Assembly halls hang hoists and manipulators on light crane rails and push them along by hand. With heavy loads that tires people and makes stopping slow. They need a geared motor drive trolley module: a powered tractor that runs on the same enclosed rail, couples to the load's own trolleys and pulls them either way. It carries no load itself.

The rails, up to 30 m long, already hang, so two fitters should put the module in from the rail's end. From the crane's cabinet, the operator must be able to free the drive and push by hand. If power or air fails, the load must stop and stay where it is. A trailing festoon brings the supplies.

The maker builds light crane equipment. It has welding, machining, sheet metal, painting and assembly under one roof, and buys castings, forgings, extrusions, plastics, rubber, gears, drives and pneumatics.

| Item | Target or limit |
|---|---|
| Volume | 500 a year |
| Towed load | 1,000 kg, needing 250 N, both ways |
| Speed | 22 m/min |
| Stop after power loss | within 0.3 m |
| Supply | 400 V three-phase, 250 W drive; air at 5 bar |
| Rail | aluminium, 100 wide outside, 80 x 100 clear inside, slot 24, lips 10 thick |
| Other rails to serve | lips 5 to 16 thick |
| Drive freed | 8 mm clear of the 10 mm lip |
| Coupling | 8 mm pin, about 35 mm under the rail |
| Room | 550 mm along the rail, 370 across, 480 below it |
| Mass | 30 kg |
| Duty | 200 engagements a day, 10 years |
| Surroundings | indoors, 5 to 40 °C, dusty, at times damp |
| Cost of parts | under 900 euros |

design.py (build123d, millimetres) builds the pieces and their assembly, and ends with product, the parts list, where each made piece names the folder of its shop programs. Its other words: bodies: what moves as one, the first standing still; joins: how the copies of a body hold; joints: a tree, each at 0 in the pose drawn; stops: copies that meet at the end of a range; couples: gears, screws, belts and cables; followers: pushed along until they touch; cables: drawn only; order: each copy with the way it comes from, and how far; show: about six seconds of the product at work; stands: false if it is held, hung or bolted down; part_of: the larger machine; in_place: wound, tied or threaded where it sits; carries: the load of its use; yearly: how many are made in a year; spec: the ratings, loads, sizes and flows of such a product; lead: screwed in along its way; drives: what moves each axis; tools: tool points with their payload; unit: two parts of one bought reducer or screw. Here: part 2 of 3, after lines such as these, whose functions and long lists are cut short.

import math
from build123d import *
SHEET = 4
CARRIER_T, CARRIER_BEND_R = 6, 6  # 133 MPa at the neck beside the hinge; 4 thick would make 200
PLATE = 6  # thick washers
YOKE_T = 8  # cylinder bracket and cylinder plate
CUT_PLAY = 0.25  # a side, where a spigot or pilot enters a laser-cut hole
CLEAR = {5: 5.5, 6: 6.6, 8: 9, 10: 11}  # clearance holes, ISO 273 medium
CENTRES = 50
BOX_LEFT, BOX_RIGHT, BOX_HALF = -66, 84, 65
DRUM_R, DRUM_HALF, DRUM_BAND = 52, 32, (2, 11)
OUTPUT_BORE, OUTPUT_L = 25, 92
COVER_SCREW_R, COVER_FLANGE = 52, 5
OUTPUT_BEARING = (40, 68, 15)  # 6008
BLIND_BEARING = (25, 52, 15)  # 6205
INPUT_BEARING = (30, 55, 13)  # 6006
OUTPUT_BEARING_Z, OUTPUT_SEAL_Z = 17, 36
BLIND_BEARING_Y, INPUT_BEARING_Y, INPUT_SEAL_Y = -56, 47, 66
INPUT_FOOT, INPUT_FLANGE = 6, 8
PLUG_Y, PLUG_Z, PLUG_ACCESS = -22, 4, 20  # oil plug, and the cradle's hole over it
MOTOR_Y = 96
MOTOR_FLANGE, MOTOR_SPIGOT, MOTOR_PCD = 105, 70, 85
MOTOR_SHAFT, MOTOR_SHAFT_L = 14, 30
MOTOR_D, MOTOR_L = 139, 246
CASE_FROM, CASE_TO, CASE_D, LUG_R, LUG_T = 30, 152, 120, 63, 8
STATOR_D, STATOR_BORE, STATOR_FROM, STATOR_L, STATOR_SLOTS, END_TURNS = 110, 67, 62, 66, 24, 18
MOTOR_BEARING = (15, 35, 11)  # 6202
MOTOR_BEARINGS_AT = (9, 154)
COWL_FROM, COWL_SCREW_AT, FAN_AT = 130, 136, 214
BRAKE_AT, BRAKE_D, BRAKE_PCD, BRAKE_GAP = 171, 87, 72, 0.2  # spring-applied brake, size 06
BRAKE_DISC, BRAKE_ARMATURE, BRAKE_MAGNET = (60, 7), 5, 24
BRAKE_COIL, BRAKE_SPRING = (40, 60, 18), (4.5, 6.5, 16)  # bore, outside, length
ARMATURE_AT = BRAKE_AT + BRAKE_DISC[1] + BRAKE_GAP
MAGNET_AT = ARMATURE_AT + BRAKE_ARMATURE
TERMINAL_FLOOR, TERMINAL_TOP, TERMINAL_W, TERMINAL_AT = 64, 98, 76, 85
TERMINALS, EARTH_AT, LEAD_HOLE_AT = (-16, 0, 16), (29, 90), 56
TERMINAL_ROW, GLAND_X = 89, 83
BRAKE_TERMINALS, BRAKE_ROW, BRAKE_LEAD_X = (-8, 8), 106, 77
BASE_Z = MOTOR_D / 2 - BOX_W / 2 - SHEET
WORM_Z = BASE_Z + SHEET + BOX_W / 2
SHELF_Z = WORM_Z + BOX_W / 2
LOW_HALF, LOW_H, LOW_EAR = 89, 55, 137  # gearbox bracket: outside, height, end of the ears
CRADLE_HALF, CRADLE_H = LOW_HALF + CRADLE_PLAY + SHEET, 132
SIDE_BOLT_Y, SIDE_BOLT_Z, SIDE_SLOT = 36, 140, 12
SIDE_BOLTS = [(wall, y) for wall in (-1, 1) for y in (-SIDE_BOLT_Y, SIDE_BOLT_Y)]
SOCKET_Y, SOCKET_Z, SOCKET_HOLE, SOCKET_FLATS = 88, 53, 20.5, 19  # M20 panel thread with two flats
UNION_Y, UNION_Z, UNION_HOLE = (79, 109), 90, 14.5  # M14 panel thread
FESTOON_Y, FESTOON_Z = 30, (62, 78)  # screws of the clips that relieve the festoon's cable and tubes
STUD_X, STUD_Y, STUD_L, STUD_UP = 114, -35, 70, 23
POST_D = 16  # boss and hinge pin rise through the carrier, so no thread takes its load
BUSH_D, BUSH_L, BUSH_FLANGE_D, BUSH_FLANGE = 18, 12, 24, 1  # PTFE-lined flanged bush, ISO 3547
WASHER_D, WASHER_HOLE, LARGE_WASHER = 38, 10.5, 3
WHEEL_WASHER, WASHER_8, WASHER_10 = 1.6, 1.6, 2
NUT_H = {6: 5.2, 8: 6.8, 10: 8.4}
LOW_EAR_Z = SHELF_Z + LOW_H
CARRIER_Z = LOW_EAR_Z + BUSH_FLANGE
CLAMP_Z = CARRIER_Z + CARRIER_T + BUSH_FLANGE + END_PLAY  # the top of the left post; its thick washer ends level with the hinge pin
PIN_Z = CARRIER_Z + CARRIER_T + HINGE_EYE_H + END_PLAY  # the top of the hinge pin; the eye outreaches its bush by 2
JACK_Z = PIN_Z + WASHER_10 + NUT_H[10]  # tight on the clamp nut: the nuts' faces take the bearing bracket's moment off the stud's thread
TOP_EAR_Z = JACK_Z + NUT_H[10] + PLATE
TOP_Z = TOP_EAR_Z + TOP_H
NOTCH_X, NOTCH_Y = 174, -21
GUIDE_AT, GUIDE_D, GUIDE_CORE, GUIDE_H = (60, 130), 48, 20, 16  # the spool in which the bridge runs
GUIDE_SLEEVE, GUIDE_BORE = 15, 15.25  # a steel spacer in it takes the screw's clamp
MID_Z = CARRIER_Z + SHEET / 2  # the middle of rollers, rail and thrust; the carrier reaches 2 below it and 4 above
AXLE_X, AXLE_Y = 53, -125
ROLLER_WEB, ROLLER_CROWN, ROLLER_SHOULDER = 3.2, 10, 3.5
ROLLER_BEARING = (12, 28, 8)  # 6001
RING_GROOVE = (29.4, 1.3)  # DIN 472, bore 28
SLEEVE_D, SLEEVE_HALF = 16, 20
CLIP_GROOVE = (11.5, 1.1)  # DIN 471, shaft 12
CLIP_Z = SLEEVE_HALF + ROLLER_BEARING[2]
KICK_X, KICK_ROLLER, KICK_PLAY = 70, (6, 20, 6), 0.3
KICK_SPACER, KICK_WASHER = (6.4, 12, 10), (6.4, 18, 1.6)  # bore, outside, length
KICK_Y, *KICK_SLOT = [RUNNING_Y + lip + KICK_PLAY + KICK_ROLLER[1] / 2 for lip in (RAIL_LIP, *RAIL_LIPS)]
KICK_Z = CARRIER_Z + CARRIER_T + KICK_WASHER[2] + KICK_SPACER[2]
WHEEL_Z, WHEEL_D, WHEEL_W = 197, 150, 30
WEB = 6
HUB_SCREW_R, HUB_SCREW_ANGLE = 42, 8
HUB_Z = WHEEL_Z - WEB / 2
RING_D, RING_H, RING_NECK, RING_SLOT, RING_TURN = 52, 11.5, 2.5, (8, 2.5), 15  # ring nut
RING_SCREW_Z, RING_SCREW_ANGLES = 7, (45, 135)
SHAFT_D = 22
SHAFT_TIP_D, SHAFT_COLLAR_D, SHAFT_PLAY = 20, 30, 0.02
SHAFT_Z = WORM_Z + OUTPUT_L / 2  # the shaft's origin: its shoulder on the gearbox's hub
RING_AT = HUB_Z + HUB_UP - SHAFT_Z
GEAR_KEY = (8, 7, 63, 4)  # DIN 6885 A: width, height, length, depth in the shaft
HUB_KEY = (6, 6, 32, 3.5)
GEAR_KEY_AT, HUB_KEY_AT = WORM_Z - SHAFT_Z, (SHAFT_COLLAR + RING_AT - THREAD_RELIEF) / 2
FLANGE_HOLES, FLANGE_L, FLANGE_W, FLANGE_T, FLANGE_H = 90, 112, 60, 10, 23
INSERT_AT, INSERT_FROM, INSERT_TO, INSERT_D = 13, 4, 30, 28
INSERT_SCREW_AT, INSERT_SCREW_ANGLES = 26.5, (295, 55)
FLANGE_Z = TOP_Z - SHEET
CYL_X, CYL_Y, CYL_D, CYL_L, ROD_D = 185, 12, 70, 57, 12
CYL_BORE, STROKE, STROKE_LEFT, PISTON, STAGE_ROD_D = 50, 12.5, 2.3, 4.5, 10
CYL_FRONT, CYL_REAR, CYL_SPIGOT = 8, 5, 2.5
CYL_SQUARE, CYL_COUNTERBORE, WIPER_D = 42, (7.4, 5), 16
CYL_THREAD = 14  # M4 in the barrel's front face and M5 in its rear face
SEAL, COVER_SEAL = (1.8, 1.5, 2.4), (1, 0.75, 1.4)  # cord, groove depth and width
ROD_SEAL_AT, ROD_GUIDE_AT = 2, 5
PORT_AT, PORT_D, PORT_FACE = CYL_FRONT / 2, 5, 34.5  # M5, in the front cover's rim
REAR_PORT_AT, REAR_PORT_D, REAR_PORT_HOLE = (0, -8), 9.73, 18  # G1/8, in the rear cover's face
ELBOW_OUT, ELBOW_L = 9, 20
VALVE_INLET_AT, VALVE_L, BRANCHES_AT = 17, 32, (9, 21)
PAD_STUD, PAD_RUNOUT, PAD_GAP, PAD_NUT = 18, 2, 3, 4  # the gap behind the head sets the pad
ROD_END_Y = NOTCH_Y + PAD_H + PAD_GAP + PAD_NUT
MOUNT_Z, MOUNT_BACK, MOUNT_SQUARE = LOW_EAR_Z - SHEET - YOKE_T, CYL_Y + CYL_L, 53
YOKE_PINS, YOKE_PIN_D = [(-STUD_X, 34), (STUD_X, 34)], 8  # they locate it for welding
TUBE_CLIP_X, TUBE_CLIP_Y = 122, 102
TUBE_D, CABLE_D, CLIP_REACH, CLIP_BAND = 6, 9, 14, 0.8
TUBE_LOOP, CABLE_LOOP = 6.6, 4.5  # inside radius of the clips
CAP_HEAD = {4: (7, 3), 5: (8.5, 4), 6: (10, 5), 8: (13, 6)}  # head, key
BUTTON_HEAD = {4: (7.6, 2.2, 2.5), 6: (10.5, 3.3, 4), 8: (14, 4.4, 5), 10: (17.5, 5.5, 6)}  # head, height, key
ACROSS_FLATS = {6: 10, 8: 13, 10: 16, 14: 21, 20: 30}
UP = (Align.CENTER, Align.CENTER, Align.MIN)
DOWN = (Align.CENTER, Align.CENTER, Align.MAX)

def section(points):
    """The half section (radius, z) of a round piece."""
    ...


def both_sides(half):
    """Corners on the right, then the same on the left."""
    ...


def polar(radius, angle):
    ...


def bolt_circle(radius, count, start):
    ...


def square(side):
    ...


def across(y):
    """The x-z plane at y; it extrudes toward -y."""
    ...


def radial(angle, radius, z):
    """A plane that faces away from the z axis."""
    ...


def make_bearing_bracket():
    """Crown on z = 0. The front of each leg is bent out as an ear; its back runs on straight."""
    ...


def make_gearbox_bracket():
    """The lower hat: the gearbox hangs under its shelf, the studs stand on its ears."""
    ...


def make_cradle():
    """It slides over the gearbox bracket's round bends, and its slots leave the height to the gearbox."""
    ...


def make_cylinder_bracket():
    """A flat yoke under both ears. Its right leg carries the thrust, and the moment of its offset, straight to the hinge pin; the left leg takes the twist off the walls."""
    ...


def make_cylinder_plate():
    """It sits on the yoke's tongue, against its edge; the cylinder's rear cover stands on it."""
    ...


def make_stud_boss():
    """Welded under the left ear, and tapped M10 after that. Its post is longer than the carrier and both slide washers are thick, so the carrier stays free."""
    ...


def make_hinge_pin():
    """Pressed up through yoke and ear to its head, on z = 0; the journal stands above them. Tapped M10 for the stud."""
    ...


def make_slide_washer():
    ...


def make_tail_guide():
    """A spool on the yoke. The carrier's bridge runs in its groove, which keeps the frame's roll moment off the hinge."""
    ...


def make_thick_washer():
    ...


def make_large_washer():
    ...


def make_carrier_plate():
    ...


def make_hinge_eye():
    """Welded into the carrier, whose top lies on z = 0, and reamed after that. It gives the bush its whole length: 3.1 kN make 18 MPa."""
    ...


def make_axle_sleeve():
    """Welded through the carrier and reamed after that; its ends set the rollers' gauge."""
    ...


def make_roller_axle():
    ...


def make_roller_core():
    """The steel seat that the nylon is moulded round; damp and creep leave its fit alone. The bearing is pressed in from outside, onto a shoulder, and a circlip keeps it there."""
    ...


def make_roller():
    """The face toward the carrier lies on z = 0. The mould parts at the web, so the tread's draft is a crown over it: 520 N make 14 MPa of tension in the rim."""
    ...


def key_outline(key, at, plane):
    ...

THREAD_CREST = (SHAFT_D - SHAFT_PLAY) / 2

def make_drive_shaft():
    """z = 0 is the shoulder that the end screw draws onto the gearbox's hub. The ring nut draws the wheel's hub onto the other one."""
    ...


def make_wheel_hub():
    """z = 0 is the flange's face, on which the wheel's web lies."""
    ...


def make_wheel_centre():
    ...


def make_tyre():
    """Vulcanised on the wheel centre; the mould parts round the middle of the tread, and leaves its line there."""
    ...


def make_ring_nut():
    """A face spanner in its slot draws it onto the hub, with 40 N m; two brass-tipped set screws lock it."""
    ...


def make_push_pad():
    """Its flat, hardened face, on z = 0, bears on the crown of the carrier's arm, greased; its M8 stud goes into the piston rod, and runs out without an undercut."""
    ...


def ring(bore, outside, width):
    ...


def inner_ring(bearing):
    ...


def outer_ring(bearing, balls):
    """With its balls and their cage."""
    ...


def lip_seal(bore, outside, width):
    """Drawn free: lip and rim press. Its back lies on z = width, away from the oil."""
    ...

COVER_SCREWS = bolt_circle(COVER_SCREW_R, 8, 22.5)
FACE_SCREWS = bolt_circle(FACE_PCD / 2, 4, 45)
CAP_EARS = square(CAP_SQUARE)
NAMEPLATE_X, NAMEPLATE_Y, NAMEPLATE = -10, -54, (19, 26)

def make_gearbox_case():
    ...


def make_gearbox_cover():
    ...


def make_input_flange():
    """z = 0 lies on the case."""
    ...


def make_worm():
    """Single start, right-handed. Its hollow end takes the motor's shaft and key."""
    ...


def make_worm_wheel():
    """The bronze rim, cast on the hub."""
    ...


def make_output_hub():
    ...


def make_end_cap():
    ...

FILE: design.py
def make_nameplate():
    with BuildPart() as part:
        with BuildSketch():
            RectangleRounded(*NAMEPLATE, 1)
        extrude(amount=0.5)
    return part.part


def make_oil_plug():
    with BuildPart() as part:
        Cylinder(8, 3, align=UP)
        Cylinder(6, 8, align=DOWN)
        extrude(hexagon(6, 3), -5, mode=Mode.SUBTRACT)
    return part.part


# ======================================== Bought: brake motor ========================================
# z runs from the flange's face toward the fan; the terminal box lies toward -x.

LUGS = bolt_circle(LUG_R, 4, 45)
BRAKE_SCREWS, BRAKE_SPRINGS = bolt_circle(BRAKE_PCD / 2, 3, 0), bolt_circle(BRAKE_PCD / 2, 6, 30)


def terminal_plane(height):
    """Over the terminal box: u along the motor's -y, v along its z."""
    return Plane(origin=(-height, 0, 0), x_dir=(0, -1, 0), z_dir=(-1, 0, 0))


def shield_outline(z):
    with BuildSketch(Plane.XY.offset(z)) as sketch:
        Circle(CASE_D / 2)
        with Locations(*LUGS):
            Circle(5.5)
            Circle(2.75, mode=Mode.SUBTRACT)
    return sketch.sketch


def make_motor_case():
    inside = TERMINAL_W - 6
    with BuildPart() as part:
        with BuildSketch(Plane.XY.offset(CASE_FROM)):
            Circle(CASE_D / 2)
            with Locations(*LUGS):
                Circle(5.6)
            with Locations(*[Location((*polar(CASE_D / 2 + 3, a), 0), a) for a in range(0, 360, 9) if a % 90 not in (36, 45, 54) and not 140 < a < 220]):
                Rectangle(10, 2.2)
        extrude(amount=CASE_TO - CASE_FROM)
        with BuildSketch(terminal_plane(TERMINAL_TOP)):
            with Locations((0, TERMINAL_AT)):
                RectangleRounded(TERMINAL_W, TERMINAL_W, 6)
        extrude(amount=CASE_D / 2 - 16 - TERMINAL_TOP)
        with BuildSketch(terminal_plane(TERMINAL_TOP)):
            with Locations((0, TERMINAL_AT)):
                Rectangle(inside, inside)
                with Locations(*square(TERMINAL_W - 12)):
                    Circle(5, mode=Mode.SUBTRACT)
        extrude(amount=TERMINAL_FLOOR - TERMINAL_TOP, mode=Mode.SUBTRACT)
        Hole(STATOR_D / 2)
        with Locations(terminal_plane(TERMINAL_TOP)):
            with Locations(*[(u, TERMINAL_AT + v) for u, v in square(TERMINAL_W - 12)]):
                Cylinder(2, 10, align=DOWN, mode=Mode.SUBTRACT)
        with Locations(terminal_plane(TERMINAL_FLOOR)):
            with Locations((0, LEAD_HOLE_AT)):
                Cylinder(5.5, 12, align=DOWN, mode=Mode.SUBTRACT)
            with Locations((-EARTH_AT[0], EARTH_AT[1])):
                Cylinder(2, 8, align=DOWN, mode=Mode.SUBTRACT)
        with Locations((-GLAND_X, WORM_Z - SOCKET_Z, TERMINAL_AT - TERMINAL_W / 2)):
            Cylinder(11, 6, align=UP)
            Cylinder(8, 6, align=UP, mode=Mode.SUBTRACT)  # M16 x 1.5
        with Locations((-BRAKE_LEAD_X, 0, TERMINAL_AT + TERMINAL_W / 2)):
            Cylinder(2, 4, align=DOWN, mode=Mode.SUBTRACT)  # the brake's lead is potted in here
        with Locations(*[(x, y, z) for x, y in LUGS for z in (CASE_FROM, CASE_TO - 10)]):
            Cylinder(2.5, 10, align=UP, mode=Mode.SUBTRACT)
        with Locations(*[radial(a, MOTOR_D / 2, COWL_SCREW_AT) for a in range(45, 360, 90)]):
            Cylinder(2, 9, align=DOWN, mode=Mode.SUBTRACT)
    return part.part


def make_drive_shield():
    seat, at, wide = MOTOR_BEARING[1] / 2, MOTOR_BEARINGS_AT[0], MOTOR_BEARING[2]
    with BuildPart() as part:
        extrude(shield_outline(CASE_FROM - LUG_T), LUG_T)
        revolve(section([(0, -2.5), (MOTOR_SPIGOT / 2 - 0.5, -2.5), (MOTOR_SPIGOT / 2, -2), (MOTOR_SPIGOT / 2, 0), (MOTOR_FLANGE / 2, 0), (MOTOR_FLANGE / 2, 12),
                         (CASE_D / 2 - 3, CASE_FROM - LUG_T), (STATOR_D / 2, CASE_FROM), (STATOR_D / 2, CASE_FROM + 3), (0, CASE_FROM + 3)]))
        revolve(section([(0, -3), (8, -3), (8, at - 2), (seat - 2.5, at - 2), (seat - 2.5, at), (seat, at), (seat, at + wide + 1), (seat + 4, at + wide + 1), (seat + 5, 4), (35, 4), (35, 14),
                         (48, 14), (STATOR_D / 2 - 3, CASE_FROM - LUG_T), (STATOR_D / 2 - 3, CASE_FROM + 3), (0, CASE_FROM + 3)]), mode=Mode.SUBTRACT)
        with PolarLocations(MOTOR_PCD / 2, 4):
            Cylinder(3, 12, align=UP, mode=Mode.SUBTRACT)  # M6
    return part.part


def make_fan_shield():
    """Cast iron: its back is the brake's second friction face."""
    seat, at, wide = MOTOR_BEARING[1] / 2, MOTOR_BEARINGS_AT[1], MOTOR_BEARING[2]
    end = BRAKE_AT
    with BuildPart() as part:
        extrude(shield_outline(CASE_TO), LUG_T)
        revolve(section([(0, CASE_TO - 3), (STATOR_D / 2, CASE_TO - 3), (STATOR_D / 2, CASE_TO + LUG_T), (46, end), (0, end)]))
        revolve(section([(0, CASE_TO - 3), (STATOR_D / 2 - 3, CASE_TO - 3), (STATOR_D / 2 - 3, CASE_TO + LUG_T - 1), (44, end - 3), (seat + 5, end - 3), (seat + 4, at - 1), (seat, at - 1),
                         (seat, at + wide), (seat - 2.5, at + wide), (seat - 2.5, end - 3), (8, end - 3), (8, end), (0, end)]), mode=Mode.SUBTRACT)
        with Locations(*[(x, y, end) for x, y in BRAKE_SCREWS]):
            Cylinder(4.5, 13, align=DOWN)
            Cylinder(2, 11, align=DOWN, mode=Mode.SUBTRACT)  # M4
    return part.part


def make_brake_disc():
    """With its linings and its splined hub."""
    outside, thickness = BRAKE_DISC
    with BuildPart() as part:
        add(ring(MOTOR_BEARING[0], outside, thickness))
        add(ring(MOTOR_BEARING[0], 24, 18))
    return part.part


def make_brake_armature():
    with BuildPart() as part:
        add(ring(31, BRAKE_D, BRAKE_ARMATURE))
        with Locations(*BRAKE_SCREWS):
            Hole(4.1)
    return part.part


def make_brake_magnet():
    """Its face lies on z = 0; three sleeves stand it off the shield and guide the armature."""
    with BuildPart() as part:
        add(ring(26, BRAKE_D, BRAKE_MAGNET))
        add(ring(*BRAKE_COIL), mode=Mode.SUBTRACT)
        with Locations(*BRAKE_SPRINGS):
            Cylinder(BRAKE_SPRING[1] / 2 + 0.2, BRAKE_SPRING[2], align=UP, mode=Mode.SUBTRACT)
        with Locations(*BRAKE_SCREWS):
            Cylinder(4, MAGNET_AT - BRAKE_AT, align=DOWN)
            Hole(2.25)
        with Locations(radial(180, BRAKE_D / 2, BRAKE_COIL[2] - 4)):
            Cylinder(2, (BRAKE_D - BRAKE_COIL[1]) / 2 + 0.5, align=DOWN, mode=Mode.SUBTRACT)  # the coil's lead
    return part.part


def stator_slots():
    with BuildSketch(Plane.XY.offset(STATOR_FROM)) as sketch:
        with PolarLocations(STATOR_BORE / 2 + 7.5, STATOR_SLOTS):
            Rectangle(12, 5)
    return sketch.sketch


def make_stator():
    with BuildPart() as part:
        with Locations((0, 0, STATOR_FROM)):
            add(ring(STATOR_BORE, STATOR_D, STATOR_L))
        extrude(stator_slots(), STATOR_L, mode=Mode.SUBTRACT)
    return part.part


def make_winding():
    inside, outside, end = STATOR_BORE / 2 + 1, STATOR_BORE / 2 + 15, STATOR_FROM + STATOR_L
    with BuildPart() as part:
        extrude(stator_slots(), STATOR_L)
        revolve(section([(inside, STATOR_FROM), (outside, STATOR_FROM), (outside, STATOR_FROM - END_TURNS, 4), (inside, STATOR_FROM - END_TURNS, 4)]))
        revolve(section([(inside, end), (outside, end), (outside, end + END_TURNS, 4), (inside, end + END_TURNS, 4)]))
    return part.part


def make_thermal_protector():
    """Tied to the end turns; it is the winding's star point, and opens all three phases at 150 C."""
    with BuildPart() as part:
        Cylinder(4.5, 7, align=UP)
        fillet(part.edges().group_by(Axis.Z)[-1], 1.5)
    return part.part


def make_rotor():
    """Laminations with their cast cage rings, 0.3 inside the stator."""
    radius, end = STATOR_BORE / 2 - 0.3, STATOR_FROM + STATOR_L
    with BuildPart() as part:
        revolve(section([(10, STATOR_FROM), (20, STATOR_FROM), (21, STATOR_FROM - 9), (radius - 2, STATOR_FROM - 9), (radius - 1, STATOR_FROM), (radius, STATOR_FROM),
                         (radius, end), (radius - 1, end), (radius - 2, end + 9), (21, end + 9), (20, end), (10, end)]))
    return part.part


def make_motor_shaft():
    """With its key."""
    stub, seat, front, rear = MOTOR_SHAFT / 2, MOTOR_BEARING[0] / 2, MOTOR_BEARINGS_AT[0] + MOTOR_BEARING[2], MOTOR_BEARINGS_AT[1]
    with BuildPart() as part:
        revolve(section([(0, -MOTOR_SHAFT_L), (stub - 0.5, -MOTOR_SHAFT_L), (stub, 0.5 - MOTOR_SHAFT_L), (stub, 0), (seat, 0), (seat, front), (10, front), (10, rear), (seat, rear),
                         (seat, FAN_AT), (stub, FAN_AT), (stub, FAN_AT + 20), (0, FAN_AT + 20)]))
        with BuildSketch(Plane.YZ.offset(4)):
            with Locations((0, -MOTOR_SHAFT_L / 2 - 1)):
                SlotOverall(22, 5, rotation=90)
        extrude(amount=5)
    return part.part


def make_fan():
    with BuildPart() as part:
        revolve(section([(MOTOR_SHAFT / 2, FAN_AT), (52, FAN_AT), (52, FAN_AT + 2), (12, FAN_AT + 2), (11, FAN_AT + 19), (MOTOR_SHAFT / 2, FAN_AT + 19)]))
        with BuildSketch(Plane.XY.offset(FAN_AT)):
            with PolarLocations(39, 9):
                Rectangle(38, 2)
        extrude(amount=21)
    return part.part


def make_fan_cowl():
    radius, wall = MOTOR_D / 2, 0.9
    with BuildPart() as part:
        revolve(section([(radius, COWL_FROM), (radius, MOTOR_L, 16), (0, MOTOR_L), (0, MOTOR_L - wall), (radius - wall, MOTOR_L - wall, 16 - wall), (radius - wall, COWL_FROM)]))
        with BuildSketch(Plane.XY.offset(MOTOR_L)):
            with Locations(*[(u, v) for u in range(-45, 46, 10) for v in range(-45, 46, 10) if 10 < math.hypot(u, v) < 48]):
                Rectangle(7.5, 7.5)
        extrude(amount=-wall, mode=Mode.SUBTRACT)
        with Locations(*[radial(a, radius, COWL_SCREW_AT) for a in range(45, 360, 90)]):
            Cylinder(2.25, 6, mode=Mode.SUBTRACT)
        with BuildSketch(terminal_plane(radius)):  # notch for the brake's lead
            with Locations((0, COWL_FROM)):
                SlotOverall(56, 10, rotation=90)
        extrude(amount=-3, mode=Mode.SUBTRACT)
    return part.part


def make_terminal_lid():
    with BuildPart() as part:
        with BuildSketch():
            RectangleRounded(TERMINAL_W, TERMINAL_W, 6)
        extrude(amount=4)
        chamfer(part.edges().group_by(Axis.Z)[-1], 1.5)
        with Locations(*square(TERMINAL_W - 12)):
            Hole(2.25)
    return part.part


def make_terminal_board():
    """The phases' row lies on y = 0, the brake's behind it."""
    rows = BRAKE_ROW - TERMINAL_ROW
    with BuildPart() as part:
        with Locations((0, rows / 2)):
            Box(46, rows + 16, 9, align=UP)
        with Locations(*[(u, 0, 9) for u in BRAKE_TERMINALS], (0, rows, 9)):
            Box(1.5, 16, 6, align=UP)
    return part.part


def make_terminal_stud():
    """With its nuts, between which the lugs lie."""
    with BuildPart() as part:
        Cylinder(2, 14, align=UP)
        extrude(hexagon(7, 0), 3.2)
        extrude(hexagon(7, 7), 3.2)
    return part.part


# ======================================== Bought: flange bearing ========================================
# z = 0 is the face that lies on the bracket.

def make_flange_housing():
    middle, end, half = FLANGE_W / 2, (FLANGE_L - FLANGE_HOLES) / 2, FLANGE_HOLES / 2
    angle = math.degrees(math.acos((middle - end) / half))
    (x0, y0), (x1, y1) = polar(middle, angle), polar(end, angle)
    with BuildPart() as part:
        with BuildSketch():
            Circle(middle)
            with Locations((-half, 0), (half, 0)):
                Circle(end)
            Polygon(*both_sides([(x0, -y0), (half + x1, -y1), (half + x1, y1), (x0, y0)]), align=None)
        extrude(amount=FLANGE_T)
        revolve(section([(0, 0), (middle - 1.5, 0), (middle - 2.5, FLANGE_H, 1), (0, FLANGE_H)]))
        with Locations(radial(90, middle - 4, FLANGE_T + 6)):  # grease nipple
            Cylinder(3.5, 6, align=UP)
            Cylinder(2.2, 12, align=UP)
        Hole(22.5)
        with Locations((0, 0, INSERT_AT)):
            Sphere(23.5, mode=Mode.SUBTRACT)
        with Locations((-half, 0), (half, 0)):
            Hole(5)
    return part.part


def make_insert_outer():
    """The spherical outer ring, in one with its balls and seals."""
    with BuildPart() as part:
        with Locations((0, 0, INSERT_AT)):
            Sphere(23.5)
            Box(50, 50, 14, mode=Mode.INTERSECT)
        Hole(INSERT_D / 2 + 0.04)
    return part.part


def make_insert_inner():
    bore = SHAFT_TIP_D / 2
    with BuildPart() as part:
        revolve(section([(bore, INSERT_FROM), (INSERT_D / 2, INSERT_FROM), (INSERT_D / 2, INSERT_TO), (bore + 0.5, INSERT_TO), (bore, INSERT_TO - 0.5)]))
        with Locations(*[radial(a, 0, INSERT_SCREW_AT) for a in INSERT_SCREW_ANGLES]):
            Cylinder(2.5, INSERT_D, align=UP, mode=Mode.SUBTRACT)  # M5
    return part.part


# ======================================== Bought: air cylinder and fittings ========================================
# z runs from the cylinder's front face to its rear. The rear port feeds both pistons, the front one through the hollow rod;
# the front port, toward +x, draws the rod back; the room before the rear piston breathes through the barrel's baffle.

CHAMBERS = (CYL_FRONT + CYL_SPIGOT, CYL_L - CYL_REAR - CYL_SPIGOT - PISTON - STROKE)  # where each begins
BAFFLE_AT = CHAMBERS[0] + PISTON + STROKE
PISTONS_AT = [z + STROKE_LEFT for z in CHAMBERS]
ROD_END = ROD_END_Y - CYL_Y
COVER_SEALS_AT = [z + (CYL_SPIGOT - COVER_SEAL[2]) / 2 for z in (CYL_FRONT, CYL_L - CYL_REAR - CYL_SPIGOT)]
BAFFLE_SEAL_AT = (BAFFLE_AT + CHAMBERS[1] - SEAL[2]) / 2


def seal_groove(mouth, floor, z, seal):
    return [(mouth, z), (floor, z), (floor, z + seal[2]), (mouth, z + seal[2])]


def o_ring(middle, seal):
    """Drawn free, about the middle of a groove that begins at z = 0."""
    with BuildPart() as part:
        with Locations((0, 0, seal[2] / 2)):
            Torus(middle, seal[0] / 2)
    return part.part


def make_front_cover():
    radius, bore, rod, inside = CYL_D / 2, CYL_BORE / 2, ROD_D / 2, CHAMBERS[0]
    with BuildPart() as part:
        revolve(section([(WIPER_D / 2, 0), (radius - 0.5, 0), (radius, 0.5), (radius, CYL_FRONT), (bore, CYL_FRONT), *seal_groove(bore, bore - COVER_SEAL[1], COVER_SEALS_AT[0], COVER_SEAL),
                         (bore, inside), (rod + 2, inside), (rod + 2, ROD_GUIDE_AT), (rod + 0.3, ROD_GUIDE_AT), *seal_groove(rod + 0.3, rod + SEAL[1], ROD_SEAL_AT, SEAL)[::-1],
                         (rod + 0.3, 1), (WIPER_D / 2, 1)]))
        with Locations(radial(0, PORT_FACE, PORT_AT)):
            Box(CYL_FRONT, 12, 3, align=UP, mode=Mode.SUBTRACT)
            Cylinder(PORT_D / 2, 6, align=DOWN, mode=Mode.SUBTRACT)
            Cylinder(1.5, 16, align=DOWN, mode=Mode.SUBTRACT)
        with Locations((PORT_FACE - 14, 0, PORT_AT)):
            Cylinder(1.25, inside, align=UP, mode=Mode.SUBTRACT)
        with Locations(*square(CYL_SQUARE)):
            Cylinder(CYL_COUNTERBORE[0] / 2, CYL_COUNTERBORE[1], align=UP, mode=Mode.SUBTRACT)
            Hole(2.25)
    return part.part


def make_barrel():
    """Bored from both ends, with the baffle left between the stages."""
    radius, bore, rod, end = CYL_D / 2, CYL_BORE / 2, STAGE_ROD_D / 2, CYL_L - CYL_REAR
    with BuildPart() as part:
        revolve(section([(bore, CYL_FRONT), (radius, CYL_FRONT), (radius, end), (bore, end), (bore, CHAMBERS[1]), (rod + 0.1, CHAMBERS[1]),
                         *seal_groove(rod + 0.1, rod + SEAL[1], BAFFLE_SEAL_AT, SEAL)[::-1], (rod + 0.1, BAFFLE_AT), (bore, BAFFLE_AT)]))
        with Locations(radial(90, bore - 5, CHAMBERS[1] - 0.5)):  # breather
            Cylinder(1, radius, align=UP, mode=Mode.SUBTRACT)
        with Locations(*[(u, v, CYL_FRONT) for u, v in square(CYL_SQUARE)]):
            Cylinder(2, CYL_THREAD, align=UP, mode=Mode.SUBTRACT)  # M4
        with Locations(*[(u, v, end) for u, v in square(CYL_SQUARE)]):
            Cylinder(2.5, CYL_THREAD, align=DOWN, mode=Mode.SUBTRACT)  # M5
    return part.part


def make_rear_cover():
    radius, bore, joint = CYL_D / 2, CYL_BORE / 2, CYL_L - CYL_REAR
    inside = joint - CYL_SPIGOT
    with BuildPart() as part:
        revolve(section([(0, inside + 0.5), (bore - 5, inside + 0.5), (bore - 5, inside), (bore, inside), *seal_groove(bore, bore - COVER_SEAL[1], COVER_SEALS_AT[1], COVER_SEAL),
                         (bore, joint), (radius - 0.4, joint), (radius, joint + 0.4), (radius, CYL_L - 0.5), (radius - 0.5, CYL_L), (0, CYL_L)]))
        with Locations(REAR_PORT_AT):
            Hole(REAR_PORT_D / 2)
        with Locations(*square(CYL_SQUARE)):
            Hole(CLEAR[5] / 2)
    return part.part


def make_piston():
    radius, bore = CYL_BORE / 2 - 0.05, STAGE_ROD_D / 2
    with BuildPart() as part:
        revolve(section([(bore, 0), (radius, 0), *seal_groove(radius, CYL_BORE / 2 - SEAL[1], (PISTON - SEAL[2]) / 2, SEAL), (radius, PISTON), (bore, PISTON)]))
    return part.part


def make_piston_rod():
    stage, end, feed = STAGE_ROD_D / 2, PISTONS_AT[1] + PISTON, PISTONS_AT[0] + PISTON
    with BuildPart() as part:
        revolve(section([(4, ROD_END), (ROD_D / 2 - 0.4, ROD_END), (ROD_D / 2, ROD_END + 0.4), (ROD_D / 2, PISTONS_AT[0]), (stage, PISTONS_AT[0]), (stage, end),
                         (1.5, end), (1.5, feed - 1), (0, feed - 1), (0, ROD_END + 14), (4, ROD_END + 14)]))
        with Locations(radial(0, 0, feed + 0.5)):  # air to the front piston
            Cylinder(0.8, ROD_D, mode=Mode.SUBTRACT)
        with Locations((-ROD_D + 0.7, 0, ROD_END), (ROD_D - 0.7, 0, ROD_END)):  # spanner flats
            Box(ROD_D, ROD_D, 5, align=UP, mode=Mode.SUBTRACT)
    return part.part


def push_in_fitting(thread_d, thread_l, body_d, length, outlets):
    """The thread points to -z; a 6 mm tube leaves along +x at each of the outlets' heights."""
    tubes = [Plane(origin=(0, 0, z), z_dir=(1, 0, 0)) for z in outlets]
    with BuildPart() as part:
        revolve(section([(0, -thread_l), (thread_d / 2, -thread_l), (thread_d / 2, 0), (thread_d / 2 + 1.5, 0), (thread_d / 2 + 1.5, 2), (body_d / 2, 2), (body_d / 2, length, 2), (0, length)]))
        with Locations(*tubes):
            Cylinder(5.2, ELBOW_L - 3, align=UP)
            Cylinder(4.4, ELBOW_L, align=UP)
            Cylinder(1.9, ELBOW_L, align=UP, mode=Mode.SUBTRACT)
            with Locations((0, 0, ELBOW_L)):
                Cylinder(3.05, 12, align=DOWN, mode=Mode.SUBTRACT)
        with Locations((0, 0, -thread_l)):
            Cylinder(thread_d / 4, thread_l + outlets[-1] + 1, align=UP, mode=Mode.SUBTRACT)
    return part.part


def make_elbow():
    return push_in_fitting(PORT_D, 4, 11, ELBOW_OUT + 5.8, [ELBOW_OUT])


def make_check_valve():
    """It lets air in, and out only while its M5 pilot port, in the hexagon, has pressure. The poppet isn't drawn."""
    with BuildPart() as part:
        add(push_in_fitting(REAR_PORT_D, 6, 14, VALVE_L - 4, [VALVE_INLET_AT]))
        extrude(hexagon(13, VALVE_L - 7), 7)
        with Locations((0, 0, VALVE_L)):
            Cylinder(PORT_D / 2, 6, align=DOWN, mode=Mode.SUBTRACT)
    return part.part


def make_pilot_branch():
    """The release line passes through it, and so opens the check valve."""
    return push_in_fitting(PORT_D, 4, 11, BRANCHES_AT[1] + 5.8, BRANCHES_AT)


UNION_IN, SOCKET_IN = 19, 30  # how far they reach in from the panel's outside


def make_union():
    """Bulkhead union for 6 mm tube: the M14 x 1 thread points to -z."""
    with BuildPart() as part:
        revolve(section([(3.05, 11), (4.6, 11), (4.6, 8), (6, 8), (6, 0), (7, 0), (7, 3 - UNION_IN), (4.6, 3 - UNION_IN), (4.6, -UNION_IN), (3.05, -UNION_IN),
                         (3.05, 12 - UNION_IN), (2, 12 - UNION_IN), (2, -1), (3.05, -1)]))
        extrude(hexagon(17, 0), 5)
        Cylinder(3.05, 5, align=UP, mode=Mode.SUBTRACT)
    return part.part


def make_socket():
    """M23 power socket with six pins and a key: the flatted M20 x 1.5 thread points to -z, and its backshell grips the cable."""
    with BuildPart() as part:
        revolve(section([(0, 6), (9.5, 6), (9.5, 19), (11.5, 19), (11.5, 0), (10, 0), (10, -17), (8.5, -17), (8.5, 3 - SOCKET_IN), (7, -SOCKET_IN), (4.55, -SOCKET_IN), (4.55, -14), (0, -14)]))
        extrude(hexagon(26, 0), 4)
        with Locations(*[(v * (SOCKET_FLATS - CUT_PLAY), 0) for v in (-1, 1)]):
            Box(SOCKET_FLATS - CUT_PLAY, SOCKET_FLATS, SOCKET_IN, align=DOWN, mode=Mode.SUBTRACT)
        with Locations((0, 0, 6)):
            with PolarLocations(5, 6, 30):
                Cylinder(1, 10, align=UP)
            with Locations((9.3, 0)):
                Box(2, 2.5, 12, align=UP)
    return part.part


def make_gland():
    with BuildPart() as part:
        revolve(section([(0, -8), (8, -8), (8, 1), (7.6, 1), (7.6, 5.5), (10.6, 5.5), (10.6, 25, 4), (0, 25)]))
        extrude(hexagon(19, 0), 3.5)
        Hole(4.55)
    return part.part


def p_clip(loop):
    """Its foot lies on z = 0 and its loop toward +y."""
    band, wide = CLIP_BAND, 12
    with BuildPart() as part:
        with BuildSketch(Plane.YZ):
            with Locations((CLIP_REACH, loop + band)):
                Circle(loop + band)
            with Locations((-6, 0)):
                Rectangle(6 + CLIP_REACH, 2 * band, align=(Align.MIN, Align.MIN))
            with Locations((CLIP_REACH, loop + band)):
                Circle(loop, mode=Mode.SUBTRACT)
        extrude(amount=wide / 2, both=True)
        Hole(CLEAR[6] / 2)
    return part.part


# ======================================== Bought: small standard parts ========================================

def hexagon(flats, z):
    with BuildSketch(Plane.XY.offset(z)) as sketch:
        RegularPolygon(flats / 2, 6, major_radius=False)
    return sketch.sketch


def shank(d, length):
    tip = min(0.6, 0.12 * d)
    return [(0, -length), (d / 2 - tip, -length), (d / 2, tip - length), (d / 2, 0)]


def cap_screw(d, length):
    head, key = CAP_HEAD[d]
    with BuildPart() as part:
        revolve(section([*shank(d, length), (head / 2, 0), (head / 2, 0.9 * d), (head / 2 - 0.08 * d, d), (0, d)]))
        extrude(hexagon(key, d), -0.55 * d, mode=Mode.SUBTRACT)
    return part.part


def button_screw(d, length):
    head, height, key = BUTTON_HEAD[d]
    with BuildPart() as part:
        with BuildSketch(Plane.XZ):
            with BuildLine():
                Polyline((0.2 * head, height), (0, height), *shank(d, length), (head / 2, 0), (head / 2, 0.15 * height))
                RadiusArc((0.2 * head, height), (head / 2, 0.15 * height), 0.55 * head)
            make_face()
        revolve()
        extrude(hexagon(key, height), -0.6 * height, mode=Mode.SUBTRACT)
    return part.part


def hex_head(flats, height):
    corner = flats / math.sqrt(3) + 0.05
    bevel = (corner - flats / 2) * 0.7
    with BuildPart() as part:
        extrude(hexagon(flats, 0), height)
        revolve(section([(0, 0), (flats / 2 - 0.05, 0), (corner, bevel), (corner, height - bevel), (flats / 2 - 0.05, height), (0, height)]), mode=Mode.INTERSECT)
    return part.part


def hex_bolt(d, length, height):
    with BuildPart() as part:
        add(hex_head(ACROSS_FLATS[d], height))
        revolve(section([*shank(d, length), (0, 0)]))
    return part.part


def nut(d, height):
    with BuildPart() as part:
        add(hex_head(ACROSS_FLATS[d], height))
        Hole(d / 2)
    return part.part


def lock_nut(d):
    radius, height = 0.47 * ACROSS_FLATS[d], NUT_H[d]
    with BuildPart() as part:
        add(hex_head(ACROSS_FLATS[d], height))
        revolve(section([(0, height), (radius, height), (radius, height + 0.3 * d, 0.15 * d), (0, height + 0.3 * d)]))
        Hole(d / 2)
    return part.part


def set_screw(d, length):
    with BuildPart() as part:
        revolve(section([*shank(d, length), (0, 0)]))
        extrude(hexagon(d / 2, 0), -0.39 * length, mode=Mode.SUBTRACT)
    return part.part


def make_stud():
    with BuildPart() as part:
        Cylinder(5, STUD_L, align=DOWN)
        chamfer(part.edges().filter_by(GeomType.CIRCLE), 0.6)
    return part.part


def split_washer(bore, outside, thickness):
    """DIN 127, drawn pressed flat."""
    with BuildPart() as part:
        add(ring(bore, outside, thickness))
        Box(1, outside, 3 * thickness, align=(Align.CENTER, Align.MIN, Align.CENTER), mode=Mode.SUBTRACT)
    return part.part


def make_spring_pin():
    """ISO 8752, drawn as fitted."""
    return split_washer(YOKE_PIN_D - 3, YOKE_PIN_D, YOKE_T + SHEET)

def make_pivot_bush():
    """Its flange lies on z = 0, and is the hinge's thrust face."""
    bore, radius = POST_D / 2, BUSH_D / 2
    with BuildPart() as part:
        revolve(section([(bore + 0.5, 0), (BUSH_FLANGE_D / 2, 0), (BUSH_FLANGE_D / 2, BUSH_FLANGE), (radius, BUSH_FLANGE), (radius, BUSH_L - 0.6), (radius - 0.2, BUSH_L),
                         (bore, BUSH_L), (bore, 0.5)]))
    return part.part


def make_kick_roller():
    """Acetal tyre, outer ring, balls and seals."""
    _, outside, width = KICK_ROLLER
    with BuildPart() as part:
        revolve(section([(4.55, 0.3), (outside / 2, 0.3, 0.6), (outside / 2, width - 0.3, 0.6), (4.55, width - 0.3)]))
    return part.part


def parallel_key(key):
    """Its bottom lies on y = 0."""
    with BuildPart() as part:
        extrude(key_outline(key, 0, across(key[1])), key[1])
    return part.part


def make_circlip():
    with BuildPart() as part:
        with BuildSketch():
            with Locations((0, -0.4)):
                Circle(7.4)
            with Locations((-2.1, 7.3), (2.1, 7.3)):
                Circle(1.7)
                Circle(0.85, mode=Mode.SUBTRACT)
            Circle(CLIP_GROOVE[0] / 2, mode=Mode.SUBTRACT)
            Rectangle(1, 12, align=(Align.CENTER, Align.MIN), mode=Mode.SUBTRACT)
        extrude(amount=1)
    return part.part


def make_bore_circlip():
    with BuildPart() as part:
        with BuildSketch():
            Circle(RING_GROOVE[0] / 2)
            with Locations((0, 0.4)):
                Circle(12.2, mode=Mode.SUBTRACT)
            with Locations((-4, 11.5), (4, 11.5)):
                Circle(2.2)
                Circle(1, mode=Mode.SUBTRACT)
            Rectangle(4, RING_GROOVE[0], align=(Align.CENTER, Align.MIN), mode=Mode.SUBTRACT)
        extrude(amount=1.2)
    return part.part


def make_roller_bearing_outer():
    """In one with its balls and seals."""
    _, outside, width = ROLLER_BEARING
    with BuildPart() as part:
        revolve(section([(8.6, 0.3), (12, 0.3), (12, 0), (outside / 2, 0, 0.3), (outside / 2, width, 0.3), (12, width), (12, width - 0.3), (8.6, width - 0.3)]))
    return part.part


# ======================================== Places ========================================

def flipped(x, y, z):
    """Upside down, with y kept."""
    return Location((x, y, z), (0, 180, 0))


def facing(origin, way):
    """With the piece's z along way."""
    return Plane(origin=origin, z_dir=way).location


def along_y(x, y, z):
    """With the piece's z along y, and its x kept."""
    return Plane(origin=(x, y, z), x_dir=(1, 0, 0), z_dir=(0, 1, 0)).location


GEARBOX_AT = Location((0, 0, WORM_Z))
WORM_AT = along_y(CENTRES, 0, WORM_Z)
MOTOR_AT = along_y(CENTRES, MOTOR_Y, WORM_Z)
CYLINDER_AT = along_y(CYL_X, CYL_Y, MID_Z)
FLANGE_AT = flipped(0, 0, FLANGE_Z)
STUDS = [(-STUD_X, STUD_Y), (STUD_X, STUD_Y)]
AXLE_ENDS = [Location((x, AXLE_Y, MID_Z), (0, turn, 0)) for x in (-AXLE_X, AXLE_X) for turn in (0, 180)]
ROLLER_TURNS = (0, 14, 12, 5)
RING_NUT_AT = Location((0, 0, SHAFT_Z + RING_AT), (0, 0, RING_TURN))
RING_SCREWS = [RING_NUT_AT * radial(a, THREAD_CREST + 12, RING_SCREW_Z).location for a in RING_SCREW_ANGLES]
CLAMPS = list(zip(STUDS, (CLAMP_Z + PLATE, PIN_Z)))  # where the clamp washers lie
KICKS = [(-KICK_X, KICK_Y), (KICK_X, KICK_Y)]
VALVE_AT = CYLINDER_AT * Location((*REAR_PORT_AT, CYL_L))
FESTOON_CLIPS = [Plane(origin=(-CRADLE_HALF, FESTOON_Y, z), x_dir=(0, v, 0), z_dir=(-1, 0, 0)).location for z, v in zip(FESTOON_Z, (1, -1))]
INSERT_SCREWS = [FLANGE_AT * radial(a, (SHAFT_TIP_D - SHAFT_PLAY / 2) / 2 + 4, INSERT_SCREW_AT).location for a in INSERT_SCREW_ANGLES]
MOTOR_BOLTS = bolt_circle(MOTOR_PCD / 2, 4, 0)
WHEEL_SCREWS = bolt_circle(HUB_SCREW_R, 3, HUB_SCREW_ANGLE)
TUBE_CLIP_AT = flipped(TUBE_CLIP_X, TUBE_CLIP_Y, MOUNT_Z)
GLAND_AT = (CENTRES - GLAND_X, MOTOR_Y + TERMINAL_AT - TERMINAL_W / 2, SOCKET_Z)

if __name__ == "__main__":
    thick_washer, large_washer, slide_washer = make_thick_washer(), make_large_washer(), make_slide_washer()
    sleeve, axle, roller, roller_core = make_axle_sleeve(), make_roller_axle(), make_roller(), make_roller_core()
    kick_roller, kick_ring = make_kick_roller(), ring(KICK_ROLLER[0], 9, KICK_ROLLER[2])
    kick_spacer, kick_washer, spring_pin = ring(*KICK_SPACER), ring(*KICK_WASHER), make_spring_pin()
    roller_outer, roller_inner, circlip = make_roller_bearing_outer(), ring(ROLLER_BEARING[0], 17.1, ROLLER_BEARING[2]), make_circlip()
    output_outer, output_inner, output_seal = outer_ring(OUTPUT_BEARING, 12), inner_ring(OUTPUT_BEARING), lip_seal(OUTPUT_BEARING[0], 62, 7)
    motor_outer, motor_inner, terminal_stud = outer_ring(MOTOR_BEARING, 8), inner_ring(MOTOR_BEARING), make_terminal_stud()
    stud, nut_10, lock_nut_10, lock_nut_8, lock_nut_6 = make_stud(), nut(10, NUT_H[10]), lock_nut(10), lock_nut(8), lock_nut(6)
    union, union_nut, tube_clip, brake_spring = make_union(), nut(14, 7), p_clip(TUBE_LOOP), ring(*BRAKE_SPRING)
    piston, piston_seal, cover_seal = make_piston(), o_ring((CYL_BORE - SEAL[1]) / 2, SEAL), o_ring((CYL_BORE - COVER_SEAL[1]) / 2, COVER_SEAL)
    cap_4x16, cap_4x45, cap_5x12, cap_5x16, cap_5x25 = cap_screw(4, 16), cap_screw(4, 45), cap_screw(5, 12), cap_screw(5, 16), cap_screw(5, 25)
    cap_6x8, cap_6x16, cap_8x12, cap_8x25, bolt_6x16 = cap_screw(6, 8), cap_screw(6, 16), cap_screw(8, 12), cap_screw(8, 25), hex_bolt(6, 16, 4)
    bore_circlip, wheel_washer, washer_8, washer_10 = make_bore_circlip(), split_washer(6.1, 11.8, WHEEL_WASHER), ring(8.4, 16, WASHER_8), ring(10.5, 20, WASHER_10)
    button_4x8, button_4x12, button_6x35, button_8x12, button_8x25 = button_screw(4, 8), button_screw(4, 12), button_screw(6, 35), button_screw(8, 12), button_screw(8, 25)
    set_5x12, set_5x4 = set_screw(5, 12), set_screw(5, 4)
    both_faces = [GEARBOX_AT, flipped(0, 0, WORM_Z)]
    assembly = Compound(children=[
        Location((0, 0, SHELF_Z)) * make_gearbox_bracket(),  # Gearbox bracket-1
        Location((*STUDS[0], LOW_EAR_Z - SHEET)) * make_stud_boss(),  # Stud boss-1
        Location((*STUDS[1], MOUNT_Z)) * make_hinge_pin(),  # Hinge pin-1
        Location((0, 0, BASE_Z)) * make_cradle(),  # Cradle-1
        Location((0, 0, MOUNT_Z)) * make_cylinder_bracket(),  # Cylinder bracket-1
        *[Location((x, y, MOUNT_Z)) * spring_pin for x, y in YOKE_PINS],  # Spring pin
        along_y(CYL_X, MOUNT_BACK, MID_Z) * make_cylinder_plate(),  # Cylinder plate-1
        flipped(0, 0, TOP_Z) * make_bearing_bracket(),  # Bearing bracket-1
        *[Location((x, y, SHELF_Z + SHEET)) * cap_8x12 for x, y in FACE_SCREWS],  # Shelf screw
        *[flipped(x, y, BASE_Z) * button_8x12 for x, y in FACE_SCREWS],  # Base screw
        *[facing((v * CRADLE_HALF, y, SIDE_BOLT_Z), (v, 0, 0)) * washer_8 for v, y in SIDE_BOLTS],  # Cradle washer
        *[facing((v * (CRADLE_HALF + WASHER_8), y, SIDE_BOLT_Z), (v, 0, 0)) * cap_8x25 for v, y in SIDE_BOLTS],  # Cradle bolt
        *[facing((v * (LOW_HALF - SHEET), y, SIDE_BOLT_Z), (-v, 0, 0)) * lock_nut_8 for v, y in SIDE_BOLTS],  # Cradle nut
        *[Location((x, y, TOP_EAR_Z + STUD_UP)) * stud for x, y in STUDS],  # Stud
        *[Location((*STUDS[0], z)) * slide_washer for z in (LOW_EAR_Z, CARRIER_Z + CARRIER_T)],  # Slide washer
        Location((*STUDS[0], CLAMP_Z)) * thick_washer,  # Thick washer-1
        *[Location((x, y, TOP_EAR_Z - PLATE)) * thick_washer for x, y in STUDS],  # Thick washer
        *[Location((x, y, z)) * washer_10 for (x, y), z in CLAMPS],  # Clamp washer
        *[Location((x, y, z + WASHER_10), (0, 0, 10)) * nut_10 for (x, y), z in CLAMPS],  # Clamp nut
        *[Location((x, y, JACK_Z)) * nut_10 for x, y in STUDS],  # Jack nut
        *[Location((x, y, TOP_EAR_Z + SHEET)) * large_washer for x, y in STUDS],  # Large washer
        *[Location((x, y, TOP_EAR_Z + SHEET + LARGE_WASHER), (0, 0, turn)) * lock_nut_10 for (x, y), turn in zip(STUDS, (25, 35))],  # Stud lock nut
        Location((0, 0, CARRIER_Z)) * make_carrier_plate(),  # Carrier plate-1
        Location((*STUDS[1], CARRIER_Z + CARRIER_T)) * make_hinge_eye(),  # Hinge eye-1
        Location((*STUDS[1], LOW_EAR_Z)) * make_pivot_bush(),  # Pivot bush-1
        *[Location((x, AXLE_Y, MID_Z)) * sleeve for x in (-AXLE_X, AXLE_X)],  # Axle sleeve
        *[Location((x, AXLE_Y, MID_Z)) * axle for x in (-AXLE_X, AXLE_X)],  # Roller axle
        *[end * Location((0, 0, SLEEVE_HALF - ROLLER_SHOULDER), (0, 0, turn)) * roller for end, turn in zip(AXLE_ENDS, ROLLER_TURNS)],  # Roller
        *[end * Location((0, 0, SLEEVE_HALF - ROLLER_SHOULDER)) * roller_core for end in AXLE_ENDS],  # Roller core
        *[end * Location((0, 0, SLEEVE_HALF)) * roller_outer for end in AXLE_ENDS],  # Roller bearing outer ring
        *[end * Location((0, 0, SLEEVE_HALF)) * roller_inner for end in AXLE_ENDS],  # Roller bearing inner ring
        *[end * Location((0, 0, CLIP_Z), (0, 0, -70)) * circlip for end in AXLE_ENDS],  # Circlip
        *[end * Location((0, 0, CLIP_Z), (0, 0, 110)) * bore_circlip for end in AXLE_ENDS],  # Bore circlip
        *[Location((x, y, KICK_Z)) * kick_roller for x, y in KICKS],  # Kick-up roller
        *[Location((x, y, KICK_Z)) * kick_ring for x, y in KICKS],  # Kick-up inner ring
        *[Location((x, y, KICK_Z - KICK_SPACER[2])) * kick_spacer for x, y in KICKS],  # Kick-up spacer
        *[Location((x, y, z)) * kick_washer for z in (CARRIER_Z + CARRIER_T, CARRIER_Z - KICK_WASHER[2]) for x, y in KICKS],  # Kick-up washer
        *[Location((x, y, KICK_Z + KICK_ROLLER[2])) * button_6x35 for x, y in KICKS],  # Kick-up screw
        *[flipped(x, y, CARRIER_Z - KICK_WASHER[2]) * lock_nut_6 for x, y in KICKS],  # Kick-up nut
        Location((0, 0, SHAFT_Z)) * make_drive_shaft(),  # Drive shaft-1
        Location((0, OUTPUT_BORE / 2 - GEAR_KEY[3], SHAFT_Z + GEAR_KEY_AT)) * parallel_key(GEAR_KEY),  # Gear key-1
        Location((0, SHAFT_D / 2 - HUB_KEY[3], SHAFT_Z + HUB_KEY_AT)) * parallel_key(HUB_KEY),  # Hub key-1
        flipped(0, 0, SHAFT_Z - OUTPUT_L) * thick_washer,  # Thick washer-4
        flipped(0, 0, SHAFT_Z - OUTPUT_L - PLATE) * button_screw(10, 20),  # Shaft end screw-1
        Location((*GUIDE_AT, MOUNT_Z + YOKE_T)) * make_tail_guide(),  # Tail guide-1
        Location((*GUIDE_AT, MOUNT_Z + YOKE_T)) * ring(WASHER_HOLE, GUIDE_SLEEVE, GUIDE_H),  # Guide spacer-1
        Location((*GUIDE_AT, MOUNT_Z + YOKE_T + GUIDE_H)) * large_washer,  # Large washer-3
        Location((*GUIDE_AT, MOUNT_Z + YOKE_T + GUIDE_H + LARGE_WASHER)) * button_screw(10, 30),  # Guide screw-1
        Location((0, 0, HUB_Z)) * make_wheel_hub(),  # Wheel hub-1
        Location((0, 0, WHEEL_Z)) * make_wheel_centre(),  # Wheel centre-1
        Location((0, 0, WHEEL_Z)) * make_tyre(),  # Tyre-1
        *[Location((x, y, HUB_Z + WEB)) * wheel_washer for x, y in WHEEL_SCREWS],  # Wheel washer
        *[Location((x, y, HUB_Z + WEB + WHEEL_WASHER)) * cap_6x16 for x, y in WHEEL_SCREWS],  # Wheel screw
        RING_NUT_AT * make_ring_nut(),  # Ring nut-1
        *[place * set_5x12 for place in RING_SCREWS],  # Ring nut screw
        FLANGE_AT * make_flange_housing(),  # Flange bearing housing-1
        FLANGE_AT * make_insert_outer(),  # Flange bearing outer ring-1
        FLANGE_AT * make_insert_inner(),  # Flange bearing inner ring-1
        *[place * set_5x4 for place in INSERT_SCREWS],  # Bearing set screw
        *[Location((v * FLANGE_HOLES / 2, 0, TOP_Z)) * washer_8 for v in (-1, 1)],  # Bearing washer
        *[Location((v * FLANGE_HOLES / 2, 0, TOP_Z + WASHER_8)) * button_8x25 for v in (-1, 1)],  # Bearing bolt
        *[flipped(v * FLANGE_HOLES / 2, 0, FLANGE_Z - FLANGE_T) * lock_nut_8 for v in (-1, 1)],  # Bearing nut
        GEARBOX_AT * make_gearbox_case(),  # Gearbox case-1
        GEARBOX_AT * make_gearbox_cover(),  # Gearbox cover-1
        *[flipped(x, y, WORM_Z - DRUM_HALF - COVER_FLANGE) * cap_5x12 for x, y in COVER_SCREWS],  # Gearbox cover screw
        along_y(CENTRES, BOX_HALF, WORM_Z) * make_input_flange(),  # Input flange-1
        *[WORM_AT * Location((u, v, BOX_HALF + INPUT_FOOT)) * cap_6x16 for u, v in CAP_EARS],  # Input flange screw
        WORM_AT * Location((0, 0, -BOX_HALF - 0.5)) * make_end_cap(),  # End cap-1
        WORM_AT * Location((0, 0, BLIND_BEARING_Y - 2)) * ring(46, BLIND_BEARING[1] + 3, 2),  # Worm circlip-1
        GEARBOX_AT * across(NAMEPLATE_Y).location * Location((NAMEPLATE_X, 0)) * make_nameplate(),  # Rating plate-1
        facing((BOX_RIGHT, PLUG_Y, WORM_Z + PLUG_Z), (1, 0, 0)) * make_oil_plug(),  # Oil plug-1
        WORM_AT * make_worm(),  # Worm-1
        WORM_AT * Location((0, 0, BLIND_BEARING_Y)) * outer_ring(BLIND_BEARING, 9),  # Blind bearing outer ring-1
        WORM_AT * Location((0, 0, BLIND_BEARING_Y)) * inner_ring(BLIND_BEARING),  # Blind bearing inner ring-1
        WORM_AT * Location((0, 0, INPUT_BEARING_Y)) * outer_ring(INPUT_BEARING, 11),  # Input bearing outer ring-1
        WORM_AT * Location((0, 0, INPUT_BEARING_Y)) * inner_ring(INPUT_BEARING),  # Input bearing inner ring-1
        WORM_AT * Location((0, 0, INPUT_SEAL_Y)) * lip_seal(INPUT_BEARING[0], 47, 7),  # Input seal-1
        GEARBOX_AT * make_worm_wheel(),  # Worm wheel-1
        GEARBOX_AT * make_output_hub(),  # Output hub-1
        *[face * Location((0, 0, OUTPUT_BEARING_Z)) * output_outer for face in both_faces],  # Output bearing outer ring
        *[face * Location((0, 0, OUTPUT_BEARING_Z)) * output_inner for face in both_faces],  # Output bearing inner ring
        *[face * Location((0, 0, OUTPUT_SEAL_Z)) * output_seal for face in both_faces],  # Output seal
        MOTOR_AT * make_motor_case(),  # Motor case-1
        MOTOR_AT * make_drive_shield(),  # Drive shield-1
        MOTOR_AT * make_fan_shield(),  # Fan shield-1
        *[MOTOR_AT * flipped(x, y, CASE_FROM - LUG_T) * cap_5x16 for x, y in LUGS],  # Shield screw
        *[MOTOR_AT * Location((x, y, CASE_TO + LUG_T)) * cap_5x16 for x, y in LUGS],  # Shield screw
        MOTOR_AT * make_stator(),  # Stator-1
        MOTOR_AT * make_winding(),  # Stator winding-1
        MOTOR_AT * flipped(-STATOR_BORE / 2 - 8, 0, STATOR_FROM - END_TURNS) * make_thermal_protector(),  # Thermal protector-1
        MOTOR_AT * make_rotor(),  # Rotor-1
        MOTOR_AT * make_motor_shaft(),  # Motor shaft-1
        *[MOTOR_AT * Location((0, 0, z)) * motor_outer for z in MOTOR_BEARINGS_AT],  # Motor bearing outer ring
        *[MOTOR_AT * Location((0, 0, z)) * motor_inner for z in MOTOR_BEARINGS_AT],  # Motor bearing inner ring
        MOTOR_AT * Location((0, 0, BRAKE_AT + BRAKE_GAP / 2)) * make_brake_disc(),  # Brake disc-1
        MOTOR_AT * Location((0, 0, ARMATURE_AT)) * make_brake_armature(),  # Brake armature-1
        MOTOR_AT * Location((0, 0, MAGNET_AT)) * make_brake_magnet(),  # Brake magnet-1
        MOTOR_AT * Location((0, 0, MAGNET_AT)) * ring(*BRAKE_COIL),  # Brake coil-1
        *[MOTOR_AT * Location((x, y, MAGNET_AT)) * brake_spring for x, y in BRAKE_SPRINGS],  # Brake spring
        *[MOTOR_AT * Location((x, y, MAGNET_AT + BRAKE_MAGNET)) * cap_4x45 for x, y in BRAKE_SCREWS],  # Brake screw
        MOTOR_AT * make_fan(),  # Fan-1
        MOTOR_AT * make_fan_cowl(),  # Fan cowl-1
        *[MOTOR_AT * radial(a, MOTOR_D / 2, COWL_SCREW_AT).location * button_4x8 for a in range(45, 360, 90)],  # Cowl screw
        MOTOR_AT * terminal_plane(TERMINAL_TOP).location * Location((0, TERMINAL_AT)) * make_terminal_lid(),  # Terminal lid-1
        *[MOTOR_AT * terminal_plane(TERMINAL_TOP + 4).location * Location((u, TERMINAL_AT + v)) * button_4x12 for u, v in square(TERMINAL_W - 12)],  # Lid screw
        MOTOR_AT * terminal_plane(TERMINAL_FLOOR).location * Location((0, TERMINAL_ROW)) * make_terminal_board(),  # Terminal board-1
        *[MOTOR_AT * terminal_plane(TERMINAL_FLOOR + 9).location * Location((u, TERMINAL_ROW)) * terminal_stud for u in TERMINALS],  # Terminal stud
        *[MOTOR_AT * terminal_plane(TERMINAL_FLOOR + 9).location * Location((u, BRAKE_ROW)) * terminal_stud for u in BRAKE_TERMINALS],  # Terminal stud
        MOTOR_AT * terminal_plane(TERMINAL_FLOOR).location * Location((-EARTH_AT[0], EARTH_AT[1])) * terminal_stud,  # Earth stud-1
        facing(GLAND_AT, (0, -1, 0)) * make_gland(),  # Cable gland-1
        *[MOTOR_AT * flipped(u, v, -INPUT_FLANGE) * bolt_6x16 for u, v in MOTOR_BOLTS],  # Motor bolt
        CYLINDER_AT * make_front_cover(),  # Cylinder front cover-1
        *[CYLINDER_AT * flipped(u, v, CYL_COUNTERBORE[1]) * cap_4x16 for u, v in square(CYL_SQUARE)],  # Cylinder cover screw
        CYLINDER_AT * Location((0, 0, -0.5)) * ring(ROD_D + 0.05, WIPER_D, 1.5),  # Rod scraper-1
        CYLINDER_AT * make_barrel(),  # Cylinder barrel-1
        CYLINDER_AT * make_rear_cover(),  # Cylinder rear cover-1
        *[CYLINDER_AT * Location((0, 0, z)) * cover_seal for z in COVER_SEALS_AT],  # Cover seal
        CYLINDER_AT * Location((0, 0, ROD_GUIDE_AT)) * ring(ROD_D + 0.05, ROD_D + 4, CHAMBERS[0] - ROD_GUIDE_AT),  # Rod guide-1
        CYLINDER_AT * Location((0, 0, ROD_SEAL_AT)) * o_ring((ROD_D + SEAL[1]) / 2, SEAL),  # Rod seal-1
        CYLINDER_AT * Location((0, 0, BAFFLE_SEAL_AT)) * o_ring((STAGE_ROD_D + SEAL[1]) / 2, SEAL),  # Baffle seal-1
        CYLINDER_AT * make_piston_rod(),  # Piston rod-1
        *[CYLINDER_AT * Location((0, 0, z)) * piston for z in PISTONS_AT],  # Piston
        *[CYLINDER_AT * Location((0, 0, z + (PISTON - SEAL[2]) / 2)) * piston_seal for z in PISTONS_AT],  # Piston seal
        along_y(CYL_X, NOTCH_Y, MID_Z) * make_push_pad(),  # Push pad-1
        along_y(CYL_X, ROD_END_Y - PAD_NUT, MID_Z) * nut(8, PAD_NUT),  # Pad nut-1
        *[CYLINDER_AT * Location((u, v, CYL_L + YOKE_T)) * cap_5x25 for u, v in square(CYL_SQUARE)],  # Cylinder screw
        CYLINDER_AT * radial(0, PORT_FACE, PORT_AT).location * make_elbow(),  # Air elbow-1
        VALVE_AT * make_check_valve(),  # Check valve-1
        VALVE_AT * Location((0, 0, VALVE_L)) * make_pilot_branch(),  # Pilot branch-1
        *[facing((-CRADLE_HALF, y, UNION_Z), (-1, 0, 0)) * union for y in UNION_Y],  # Bulkhead union
        *[facing((SHEET - CRADLE_HALF, y, UNION_Z), (1, 0, 0)) * union_nut for y in UNION_Y],  # Union nut
        Plane(origin=(-CRADLE_HALF, SOCKET_Y, SOCKET_Z), x_dir=(0, 1, 0), z_dir=(-1, 0, 0)).location * make_socket(),  # Motor socket-1
        facing((SHEET - CRADLE_HALF, SOCKET_Y, SOCKET_Z), (1, 0, 0)) * nut(20, 10),  # Socket nut-1
        *[place * tube_clip for place in (TUBE_CLIP_AT, FESTOON_CLIPS[1])],  # Tube clip
        FESTOON_CLIPS[0] * p_clip(CABLE_LOOP),  # Cable clip-1
        *[place * Location((0, 0, 2 * CLIP_BAND)) * cap_6x8 for place in (TUBE_CLIP_AT, *FESTOON_CLIPS)],  # Clip screw
    ])


# ======================================== Product ========================================

GEARBOX = "worm gearbox NMRV type, 50 centres, 30:1, input IEC 71 B14"
MOTOR = "three-phase brake motor IEC 71 B14, 400 V 250 W, 0.8 A, 1400 rpm, with thermal protector and spring-applied brake of 2 N m"
CYLINDER = "two-stage double-acting air cylinder, round body, bore 50, stroke 12.5, 10 bar"
KICK_UP = "track roller 6 x 20 x 6, acetal tyre on a sealed ball bearing"
SEALED_BEARING = "sealed ball bearing 6001-2RS, 12 x 28 x 8, greased for life"
FLANGE_BEARING = "oval flange bearing unit, bore 20, holes 90 apart"
RED, BLACK, BLUE, GREY = "#a3141f paint", "#232426 paint", "#1c3f8f paint", "#8a9096 paint"


def made(folder, material, finish, **more):
    return {"folder": folder, "material": material, "finish": finish, **more}


def bought(name, finish="zinc steel", **more):
    return {"bought": name, "finish": finish, **more}
